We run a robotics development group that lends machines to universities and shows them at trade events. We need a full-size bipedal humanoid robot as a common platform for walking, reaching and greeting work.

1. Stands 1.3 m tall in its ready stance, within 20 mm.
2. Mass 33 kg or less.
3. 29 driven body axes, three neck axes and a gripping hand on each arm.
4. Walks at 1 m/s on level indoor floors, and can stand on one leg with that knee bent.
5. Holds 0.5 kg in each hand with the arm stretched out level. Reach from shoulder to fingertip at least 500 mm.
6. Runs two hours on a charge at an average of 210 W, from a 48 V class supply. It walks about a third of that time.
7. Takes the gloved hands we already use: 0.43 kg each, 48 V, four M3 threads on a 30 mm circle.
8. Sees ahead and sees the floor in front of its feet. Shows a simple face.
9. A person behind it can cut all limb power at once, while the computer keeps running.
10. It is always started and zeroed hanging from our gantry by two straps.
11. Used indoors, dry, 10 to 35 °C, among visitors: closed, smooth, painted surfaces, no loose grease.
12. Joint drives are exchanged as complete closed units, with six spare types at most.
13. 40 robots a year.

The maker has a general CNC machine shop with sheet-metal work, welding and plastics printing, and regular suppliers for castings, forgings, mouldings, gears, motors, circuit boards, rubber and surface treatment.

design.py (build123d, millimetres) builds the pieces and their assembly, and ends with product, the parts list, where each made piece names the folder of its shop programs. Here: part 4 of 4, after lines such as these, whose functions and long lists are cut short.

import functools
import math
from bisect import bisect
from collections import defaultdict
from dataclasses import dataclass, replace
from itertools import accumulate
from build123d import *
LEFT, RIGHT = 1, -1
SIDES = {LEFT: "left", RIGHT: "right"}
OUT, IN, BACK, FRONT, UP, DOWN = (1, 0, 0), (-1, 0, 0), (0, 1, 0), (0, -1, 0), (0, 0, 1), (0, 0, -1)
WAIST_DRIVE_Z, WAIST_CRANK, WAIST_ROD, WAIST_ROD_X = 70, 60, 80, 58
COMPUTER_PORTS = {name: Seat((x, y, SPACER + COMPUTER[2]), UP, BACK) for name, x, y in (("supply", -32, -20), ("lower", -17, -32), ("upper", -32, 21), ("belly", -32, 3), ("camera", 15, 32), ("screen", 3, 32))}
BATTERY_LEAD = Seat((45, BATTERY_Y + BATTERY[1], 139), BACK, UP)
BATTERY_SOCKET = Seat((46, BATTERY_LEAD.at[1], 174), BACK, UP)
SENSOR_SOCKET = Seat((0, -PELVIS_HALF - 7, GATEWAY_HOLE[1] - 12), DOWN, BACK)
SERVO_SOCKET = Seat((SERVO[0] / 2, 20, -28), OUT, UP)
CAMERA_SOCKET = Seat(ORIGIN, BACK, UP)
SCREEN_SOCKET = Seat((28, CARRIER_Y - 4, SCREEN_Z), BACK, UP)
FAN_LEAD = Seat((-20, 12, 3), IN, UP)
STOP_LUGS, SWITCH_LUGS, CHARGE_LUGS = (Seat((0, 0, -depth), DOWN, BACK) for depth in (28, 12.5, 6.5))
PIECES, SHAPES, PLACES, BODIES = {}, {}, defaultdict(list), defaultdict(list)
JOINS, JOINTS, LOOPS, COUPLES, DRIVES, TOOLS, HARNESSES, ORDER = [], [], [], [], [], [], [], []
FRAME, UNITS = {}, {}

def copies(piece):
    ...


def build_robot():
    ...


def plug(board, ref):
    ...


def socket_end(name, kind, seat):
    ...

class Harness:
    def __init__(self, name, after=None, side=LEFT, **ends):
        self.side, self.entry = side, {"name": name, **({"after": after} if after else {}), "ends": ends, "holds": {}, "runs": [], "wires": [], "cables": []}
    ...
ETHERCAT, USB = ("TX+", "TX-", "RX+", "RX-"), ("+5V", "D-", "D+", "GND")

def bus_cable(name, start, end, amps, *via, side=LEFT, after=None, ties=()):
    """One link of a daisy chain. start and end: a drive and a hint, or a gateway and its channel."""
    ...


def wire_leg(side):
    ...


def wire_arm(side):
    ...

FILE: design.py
def wire_body():
    power, lower, upper = (functools.partial(plug, board) for board in ("Power board-1", "Gateway board-1", "Gateway board-2"))
    port = lambda name: socket_end("Computer-1", "JST XH 2" if name == "supply" else "JST GH 4", COMPUTER_PORTS[name])
    inside = functools.partial(Harness, after="Battery-1")
    inside("battery", a=socket_end("Battery-1", "lead", BATTERY_LEAD) | {"pitch": 5}, b=power("J1")).supply("a", "b", "BATTERY", 14, 17).run(
        "a", 100, ("torso", 45, 115, 140), ("torso", 54, 132, 132), "b", cover=None)
    inside("upper trunk", a=power("J2"), b=upper("J4")).supply("a", "b", "+48V", 16, 8).run("a", 90, ("torso", 23, 122, 128), ("torso", 22, 131, 150), ("torso", 28, 122, 173), "b", cover=None)
    inside("computer", a=power("J4"), b=port("supply")).supply("a", "b", "+12V", 22, 2).run("a", 90, ("torso", 42, 116, 68), ("torso", 18, 128, 80), ("torso", -3, 123, 77), "b", cover="twisted")
    inside("upper EtherCAT", a=port("upper"), b=upper("J5")).data("a", "b", ETHERCAT).run("a", 135, ("torso", -3, 131, 122), ("torso", 12, 134, 160), ("torso", 27, 120, 191), "b", cover=None)
    bus_cable("waist pitch", ("Gateway board-2", 1), ("waist pitch", UP), 3, 140, ("torso", -55, 97, 160), ("torso", -42, 110, 149), ("torso", 0, 106, 140), ("torso", 9.5, 97, 118),
              "plate", 52, ("torso", 8, 58, 86), after="Battery-1").hold("plate", "torso", (9.5, 77.5, 108.5), FRONT, by="tape", on="Back plate-1")
    bus_cable("waist roll", ("waist pitch", DOWN), ("waist roll", UP), 1.5, 75, ("torso", 6, 58, 58), ("torso", -6, 68, 66), ("torso", -11, 58, 77), after="@right waist rod")
    bus_cable("waist yaw", ("Gateway board-1", 3), ("waist yaw", OUT), 2, 90, ("pelvis", 14, 87, 34), ("pelvis", 12, 85, 55), ("pelvis", 8, 58, 56))

    trunk = inside("lower trunk", supply=power("J3"), data=port("lower"), gateway=lower("J4"), link=lower("J5")).supply("supply", "gateway", "+48V", 16, 8).data("data", "link", ETHERCAT)
    trunk.hold("top", "torso", (8, 118, 30), DOWN).hold("low", "pelvis", (-8, 108, 58), DOWN)
    trunk.run("supply", 46, ("torso", 21, 118, 56), "top", cover=None).run("data", 95, ("torso", -14, 129, 62), ("torso", 2, 123, 48), "top", cover=None)
    trunk.run("top", 265, ("torso", 2, 135, -30), "low").run("low", 53, ("pelvis", -3, 97, 33), "gateway", cover=None).run("low", 70, ("pelvis", -14, 95, 33), "link", cover=None)

    sensor = Harness("inertial sensor", "Gateway board-1", a=lower("J6"), b=socket_end("Inertial sensor-1", "JST GH 4", SENSOR_SOCKET))
    sensor.hold("under", "pelvis", (36, 0, -49.5), FRONT, by="tape", on="Pelvis half-1")
    sensor.run("a", 100, ("pelvis", 30, 69, -7), ("pelvis", 37, 62, -14), ("pelvis", 36, 36, -39), "under", 110, ("pelvis", 36, -35, -41), ("pelvis", 26, -56, -22), ("pelvis", 2, -56, -6), "b", cover="sleeve")
    sensor.wires("a", "b", *((net, k, k, 28, colour, 0.05) for k, (net, colour) in enumerate((("+3V3", "red"), ("SERIAL_TX", "white"), ("SERIAL_RX", "green"), ("GND", "black")), 1)))

    belly = inside("belly camera", a=port("belly"), b=socket_end("Depth camera-2", "JST GH 4", CAMERA_SOCKET)).data("a", "b", USB, 0.4)
    belly.hold("under", "torso", (24, 0, WAIST_DRIVE_Z - 45.4), FRONT, by="tape", on="Large housing-7")
    belly.hold("plate", "torso", (5.7, 77.5, 72), FRONT, by="tape", on="Back plate-1")
    belly.run("a", 95, ("torso", -3, 128, 95), ("torso", 9, 122, 76), "plate", 100, ("torso", 20, 45, 36), "under", 130, ("torso", 20, -45, 14), ("torso", 4, -47, -20), "b", cover=None)

    pack = inside("backpack", fan=power("J6"), stop=power("J7"), motor=socket_end("Fan-1", "lead", FAN_LEAD), button=socket_end("Stop button-1", "solder", STOP_LUGS) | {"pitch": 6})
    pack.hold("low", "torso", (50, 128, 92), UP).hold("high", "torso", (30, 136, 108), IN)
    pack.run("fan", 60, ("torso", 66, 116, 66), "low", cover=None).run("stop", 42, ("torso", 57, 114, 78), "low", cover=None).run("low", 28, "high", cover="sleeve")
    pack.run("high", 70, "motor", cover=None).run("high", 135, ("torso", -10, 130, 140), ("torso", -6, 108, 168), "button", cover=None)
    pack.supply("fan", "motor", "+12V", 26, 0.1).wires("stop", "button", ("COIL", 1, 1, 24, "blue", 0.1), ("+12V", 2, 2, 24, "red", 0.1))

    panel = inside("switch and charger", battery=socket_end("Battery-1", "JST XH 4", BATTERY_SOCKET), switch=socket_end("Main switch-1", "solder", SWITCH_LUGS) | {"pitch": 7},
                   charger=socket_end("Charging socket-1", "solder", CHARGE_LUGS) | {"pitch": 5.4})
    panel.hold("fork", "torso", (68, 104, 176), BACK)
    panel.run("battery", 85, ("torso", 46, 102, 178), ("torso", 52, 104, 191), ("torso", 66, 92, 190), "fork", cover=None).run("fork", 36, "switch", cover=None).run("fork", 44, "charger", cover=None)
    panel.supply("battery", "charger", "CHARGE", 22, 2).wires("battery", "switch", ("ON", 3, 1, 24, "white", 0.01), ("ON_RETURN", 4, 2, 24, "grey", 0.01))

    head = inside("head", supply=power("J5"), serial=upper("J6"), eyes=port("camera"), face=port("screen"), camera=socket_end("Depth camera-1", "JST GH 4", CAMERA_SOCKET),
                   screen=socket_end("Screen-1", "JST GH 4", SCREEN_SOCKET), **{key: socket_end(UNITS[f"neck {key}"]["copy"], "JST EH 3", SERVO_SOCKET) for key in ("yaw", "pitch", "roll")})
    head.hold("pack", "torso", (-50, 126, 168), UP).hold("beam", "torso", (-12, 46, 214), (1, 0, 1)).hold("post", "neck", (0, 16.5, 58), UP, tie="Neck post-1").hold("top", "neck tilt", (6, 22, 36), UP)
    for part in (head.entry["holds"]["post"], *map(head.entry["ends"].get, ("camera", "screen", "pitch", "roll"))):
        part["after"] = "Depth camera-1"
    head.hold("computer", "torso", (-20, 110.5, 127), (-1, 0, 1), by="tape", on="Computer-1")
    head.run("supply", 125, ("torso", 54, 112, 64), ("torso", 30, 122, 95), "computer", 58, "pack", cover="twisted").run("serial", 80, ("torso", -10, 118, 148), "pack", cover=None)
    head.run("eyes", 55, ("torso", -52, 127, 133), "pack", cover=None).run("face", 55, ("torso", -41, 127, 133), "pack", cover=None)
    head.run("pack", 145, ("torso", -64, 108, 194), ("torso", -66, 76, 197), ("torso", -45, 54, 200), "beam", 80, ("torso", 0, 43, 245), "post", 100, ("neck tilt", 0, 24, -10), "top")
    head.run("beam", 75, ("torso", -30, 25, 204), ("torso", -29, 2, 198), "yaw", cover=None).run("top", 50, ("neck tilt", -6, 27, 42), ("neck tilt", -15, 27, 24), "pitch", cover=None)
    head.run("top", 80, ("neck tilt", 22, 5, 44), ("neck tilt", 27, -22, 24), "roll", cover=None).run("top", 95, ("neck tilt", 4, 8, 60), ("head", 0, -30, 61), "camera", cover=None)
    head.run("top", 115, ("neck tilt", 22, 8, 56), ("head", 34, -30, 32), "screen", cover=None)
    head.supply("supply", "yaw", "+12V", 22, 1.5).wires("serial", "yaw", ("SERIAL_TX", 2, 3, 26, "white", 0.01)).data("eyes", "camera", USB, 0.4).data("face", "screen", USB, 0.3)
    for start, end, amps in (("yaw", "pitch", 1), ("pitch", "roll", 0.5)):
        head.supply(start, end, "+12V", 26, amps).wires(start, end, ("SERIAL_TX", 3, 3, 26, "white", 0.01))


def harnesses():
    wire_body()
    for side in SIDES:
        wire_leg(side)
        wire_arm(side)
    return HARNESSES


def stride(side):
    leg, other = SIDES[side], SIDES[-side]
    return {f"{leg} hip pitch": -42, f"{leg} knee": 64, f"{leg} ankle pitch": -12, f"{leg} hip roll": 6, f"{leg} hip yaw": 8, f"{leg} ankle roll": 5 * side,
            f"{other} hip pitch": 0, f"{other} knee": 0, f"{other} ankle pitch": 0, f"{other} hip roll": 0, f"{other} hip yaw": 0, f"{other} ankle roll": 0,
            f"{leg} shoulder pitch": 20, f"{other} shoulder pitch": -28, f"{leg} elbow": 10, f"{other} elbow": 35, f"{leg} shoulder roll": 6, f"{other} shoulder roll": 6,
            "waist yaw": 8 * side, "waist roll": -4 * side}


def show():
    rest = dict.fromkeys(stride(LEFT), 0)
    wave = {**rest, "right shoulder pitch": -25, "right shoulder roll": 65, "right arm yaw": 80, "right elbow": 80, "right forearm yaw": -60, "waist yaw": -15, "neck yaw": -25, "neck roll": 8}
    reach = {**dict.fromkeys(wave, 0), "right wrist pitch": 0, "waist pitch": 8, "neck pitch": 15,
             **{f"{word} {joint}": value for word in SIDES.values() for joint, value in (("shoulder pitch", -45), ("elbow", 35), ("arm yaw", -25), ("wrist roll", -10), ("grip", 40))}, "left forearm yaw": 20}
    return [{"move": stride(LEFT), "seconds": 0.8}, {"move": rest, "seconds": 0.5}, {"move": stride(RIGHT), "seconds": 0.8}, {"move": wave, "seconds": 1.2},
            {"move": {"right elbow": 45, "right wrist pitch": 12}, "seconds": 0.5}, {"move": {"right elbow": 85, "right wrist pitch": -12}, "seconds": 0.5},
            {"move": reach, "seconds": 1.3}, {"move": dict.fromkeys(reach, 0), "seconds": 1}]


if __name__ == "__main__":
    build_robot()
    assembly = Compound(children=[
        *copies("Large housing"),  # Large housing
        *copies("Output bearing 86 outer"),  # Output bearing 86 outer
        *copies("Output bearing 86 inner"),  # Output bearing 86 inner
        *copies("Output flange 86"),  # Output flange 86
        *copies("Large reducer ring"),  # Large reducer ring
        *copies("Large reducer carrier"),  # Large reducer carrier
        *copies("Large reducer sun"),  # Large reducer sun
        *copies("Screw M5x10"),  # Screw M5x10
        *copies("Bearing 686 outer"),  # Bearing 686 outer
        *copies("Bearing 686 inner"),  # Bearing 686 inner
        *copies("Stator 86"),  # Stator 86
        *copies("Rotor hub 86"),  # Rotor hub 86
        *copies("Rotor 86"),  # Rotor 86
        *copies("End shield 86"),  # End shield 86
        *copies("Encoder magnet 86"),  # Encoder magnet 86
        *copies("Driver board 86"),  # Driver board 86
        *copies("Drive cover 86"),  # Drive cover 86
        *copies("Screw M2.5x12"),  # Screw M2.5x12
        *copies("Pelvis half"),  # Pelvis half
        *copies("Screw M4x10"),  # Screw M4x10
        *copies("Screw M4x16"),  # Screw M4x16
        *copies("Medium housing"),  # Medium housing
        *copies("Medium reducer ring"),  # Medium reducer ring
        *copies("Medium reducer carrier"),  # Medium reducer carrier
        *copies("Medium reducer sun"),  # Medium reducer sun
        *copies("Drive cup"),  # Drive cup
        *copies("Screw M4x12"),  # Screw M4x12
        *copies("Inertial sensor"),  # Inertial sensor
        *copies("Screw M3x8"),  # Screw M3x8
        *copies("Spacer"),  # Spacer
        *copies("Gateway board"),  # Gateway board
        *copies("Screw M3x12"),  # Screw M3x12
        *copies("Roll ring"),  # Roll ring
        *copies("Hip cradle"),  # Hip cradle
        *copies("Screw M5x16"),  # Screw M5x16
        *copies("Left thigh"),  # Left thigh
        *copies("Tie mount"),  # Tie mount
        *copies("Knee bush"),  # Knee bush
        *copies("Knee crank"),  # Knee crank
        *copies("Screw M5x12"),  # Screw M5x12
        *copies("Foot"),  # Foot
        *copies("Foot clevis"),  # Foot clevis
        *copies("Screw M5x20"),  # Screw M5x20
        *copies("Sole"),  # Sole
        *copies("Small housing"),  # Small housing
        *copies("Output bearing 52 outer"),  # Output bearing 52 outer
        *copies("Output bearing 52 inner"),  # Output bearing 52 inner
        *copies("Output flange 52"),  # Output flange 52
        *copies("Small reducer ring"),  # Small reducer ring
        *copies("Small reducer carrier"),  # Small reducer carrier
        *copies("Small reducer sun"),  # Small reducer sun
        *copies("Screw M3x10"),  # Screw M3x10
        *copies("Bearing 684 outer"),  # Bearing 684 outer
        *copies("Bearing 684 inner"),  # Bearing 684 inner
        *copies("Stator 52"),  # Stator 52
        *copies("Rotor hub 52"),  # Rotor hub 52
        *copies("Rotor 52"),  # Rotor 52
        *copies("End shield 52"),  # End shield 52
        *copies("Encoder magnet 52"),  # Encoder magnet 52
        *copies("Driver board 52 upright"),  # Driver board 52 upright
        *copies("Drive cover 52"),  # Drive cover 52
        *copies("Screw M2x12"),  # Screw M2x12
        *copies("Left ankle cross"),  # Left ankle cross
        *copies("Driver board 52"),  # Driver board 52
        *copies("Left shin"),  # Left shin
        *copies("Ankle crank"),  # Ankle crank
        *copies("Ankle cheek"),  # Ankle cheek
        *copies("Bearing 6900 outer"),  # Bearing 6900 outer
        *copies("Bearing 6900 inner"),  # Bearing 6900 inner
        *copies("Bearing 6200 outer"),  # Bearing 6200 outer
        *copies("Bearing 6200 inner"),  # Bearing 6200 inner
        *copies("Ankle rod"),  # Ankle rod
        *copies("Rod end M6"),  # Rod end M6
        *copies("Rod end ball M6"),  # Rod end ball M6
        *copies("Rod end shim"),  # Rod end shim
        *copies("Screw M6x16"),  # Screw M6x16
        *copies("Knee pin"),  # Knee pin
        *copies("Knee washer"),  # Knee washer
        *copies("Screw M6x12"),  # Screw M6x12
        *copies("Knee link"),  # Knee link
        *copies("Link bush"),  # Link bush
        *copies("Link pin"),  # Link pin
        *copies("Left hip yoke"),  # Left hip yoke
        *copies("Dowel"),  # Dowel
        *copies("Right thigh"),  # Right thigh
        *copies("Right ankle cross"),  # Right ankle cross
        *copies("Right shin"),  # Right shin
        *copies("Right hip yoke"),  # Right hip yoke
        *copies("Waist yoke"),  # Waist yoke
        *copies("Waist cross"),  # Waist cross
        *copies("Waist cheek"),  # Waist cheek
        *copies("Torso side"),  # Torso side
        *copies("Waist crank"),  # Waist crank
        *copies("Battery shelf"),  # Battery shelf
        *copies("Waist rod"),  # Waist rod
        *copies("Rod end M8"),  # Rod end M8
        *copies("Rod end ball M8"),  # Rod end ball M8
        *copies("Screw M8x25"),  # Screw M8x25
        *copies("Shoulder beam"),  # Shoulder beam
        *copies("Neck servo"),  # Neck servo
        *copies("Neck servo horn"),  # Neck servo horn
        *copies("Screw M2.5x10"),  # Screw M2.5x10
        *copies("Lifting eye"),  # Lifting eye
        *copies("Back plate"),  # Back plate
        *copies("Computer"),  # Computer
        *copies("Power board"),  # Power board
        *copies("Battery"),  # Battery
        *copies("Collar"),  # Collar
        *copies("Neck post"),  # Neck post
        *copies("Servo tie"),  # Servo tie
        *copies("Screw M2.5x8"),  # Screw M2.5x8
        *copies("Screw M2x6"),  # Screw M2x6
        *copies("Head carrier"),  # Head carrier
        *copies("Screen"),  # Screen
        *copies("Depth camera"),  # Depth camera
        *copies("Head front"),  # Head front
        *copies("Bezel"),  # Bezel
        *copies("Visor"),  # Visor
        *copies("Ear"),  # Ear
        *copies("Head back"),  # Head back
        *copies("Cover screw 16"),  # Cover screw 16
        *copies("Pelvis front cover"),  # Pelvis front cover
        *copies("Pelvis back cover"),  # Pelvis back cover
        *copies("Chest cover"),  # Chest cover
        *copies("Oval panel"),  # Oval panel
        *copies("Back cover"),  # Back cover
        *copies("Flank panel"),  # Flank panel
        *copies("Screw M3x30"),  # Screw M3x30
        *copies("Backpack"),  # Backpack
        *copies("Fan"),  # Fan
        *copies("Cover screw 9.5"),  # Cover screw 9.5
        *copies("Stop button"),  # Stop button
        *copies("Stop button nut"),  # Stop button nut
        *copies("Main switch"),  # Main switch
        *copies("Charging socket"),  # Charging socket
        *copies("Charging socket nut"),  # Charging socket nut
        *copies("Screw M3x6"),  # Screw M3x6
        *copies("Slow reducer ring"),  # Slow reducer ring
        *copies("Slow reducer carrier"),  # Slow reducer carrier
        *copies("Slow reducer sun"),  # Slow reducer sun
        *copies("Left hand"),  # Left hand
        *copies("Left fingers"),  # Left fingers
        *copies("Hand plate"),  # Hand plate
        *copies("Wrist cross"),  # Wrist cross
        *copies("Wrist pin"),  # Wrist pin
        *copies("Elbow link"),  # Elbow link
        *copies("Forearm"),  # Forearm
        *copies("Pusher"),  # Pusher
        *copies("Pusher rod"),  # Pusher rod
        *copies("Pusher ball stud"),  # Pusher ball stud
        *copies("Left upper arm"),  # Left upper arm
        *copies("Shoulder link"),  # Shoulder link
        *copies("Left shoulder bracket"),  # Left shoulder bracket
        *copies("Right hand"),  # Right hand
        *copies("Right fingers"),  # Right fingers
        *copies("Right upper arm"),  # Right upper arm
        *copies("Right shoulder bracket"),  # Right shoulder bracket
        *copies("Left thigh front cover"),  # Left thigh front cover
        *copies("Left thigh back cover"),  # Left thigh back cover
        *copies("Cover screw 32"),  # Cover screw 32
        *copies("Left shoulder front cover"),  # Left shoulder front cover
        *copies("Left shoulder back cover"),  # Left shoulder back cover
        *copies("Left upper arm front cover"),  # Left upper arm front cover
        *copies("Left upper arm back cover"),  # Left upper arm back cover
        *copies("Left elbow front cover"),  # Left elbow front cover
        *copies("Left elbow back cover"),  # Left elbow back cover
        *copies("Forearm front cover"),  # Forearm front cover
        *copies("Forearm back cover"),  # Forearm back cover
        *copies("Cover screw 22"),  # Cover screw 22
        *copies("Left thigh ring"),  # Left thigh ring
        *copies("Thigh cap"),  # Thigh cap
        *copies("Glove cuff"),  # Glove cuff
        *copies("Right thigh front cover"),  # Right thigh front cover
        *copies("Right thigh back cover"),  # Right thigh back cover
        *copies("Right shoulder front cover"),  # Right shoulder front cover
        *copies("Right shoulder back cover"),  # Right shoulder back cover
        *copies("Right upper arm front cover"),  # Right upper arm front cover
        *copies("Right upper arm back cover"),  # Right upper arm back cover
        *copies("Right elbow front cover"),  # Right elbow front cover
        *copies("Right elbow back cover"),  # Right elbow back cover
        *copies("Right thigh ring"),  # Right thigh ring
    ])
    product = {
        "name": "Bipedal humanoid robot",
        "yearly": 40,
        "pieces": PIECES,
        "bodies": BODIES,
        "joins": JOINS,
        "joints": JOINTS,
        "loops": LOOPS,
        "couples": COUPLES,
        "drives": DRIVES,
        "tools": TOOLS,
        "balances": True,
        "harnesses": harnesses(),
        "order": ORDER,
        "show": show(),
        "spec": {"grams": 33000, "size": [None, None, 1300], "volts": 48, "watts": 210, "run_hours": 2},
    }
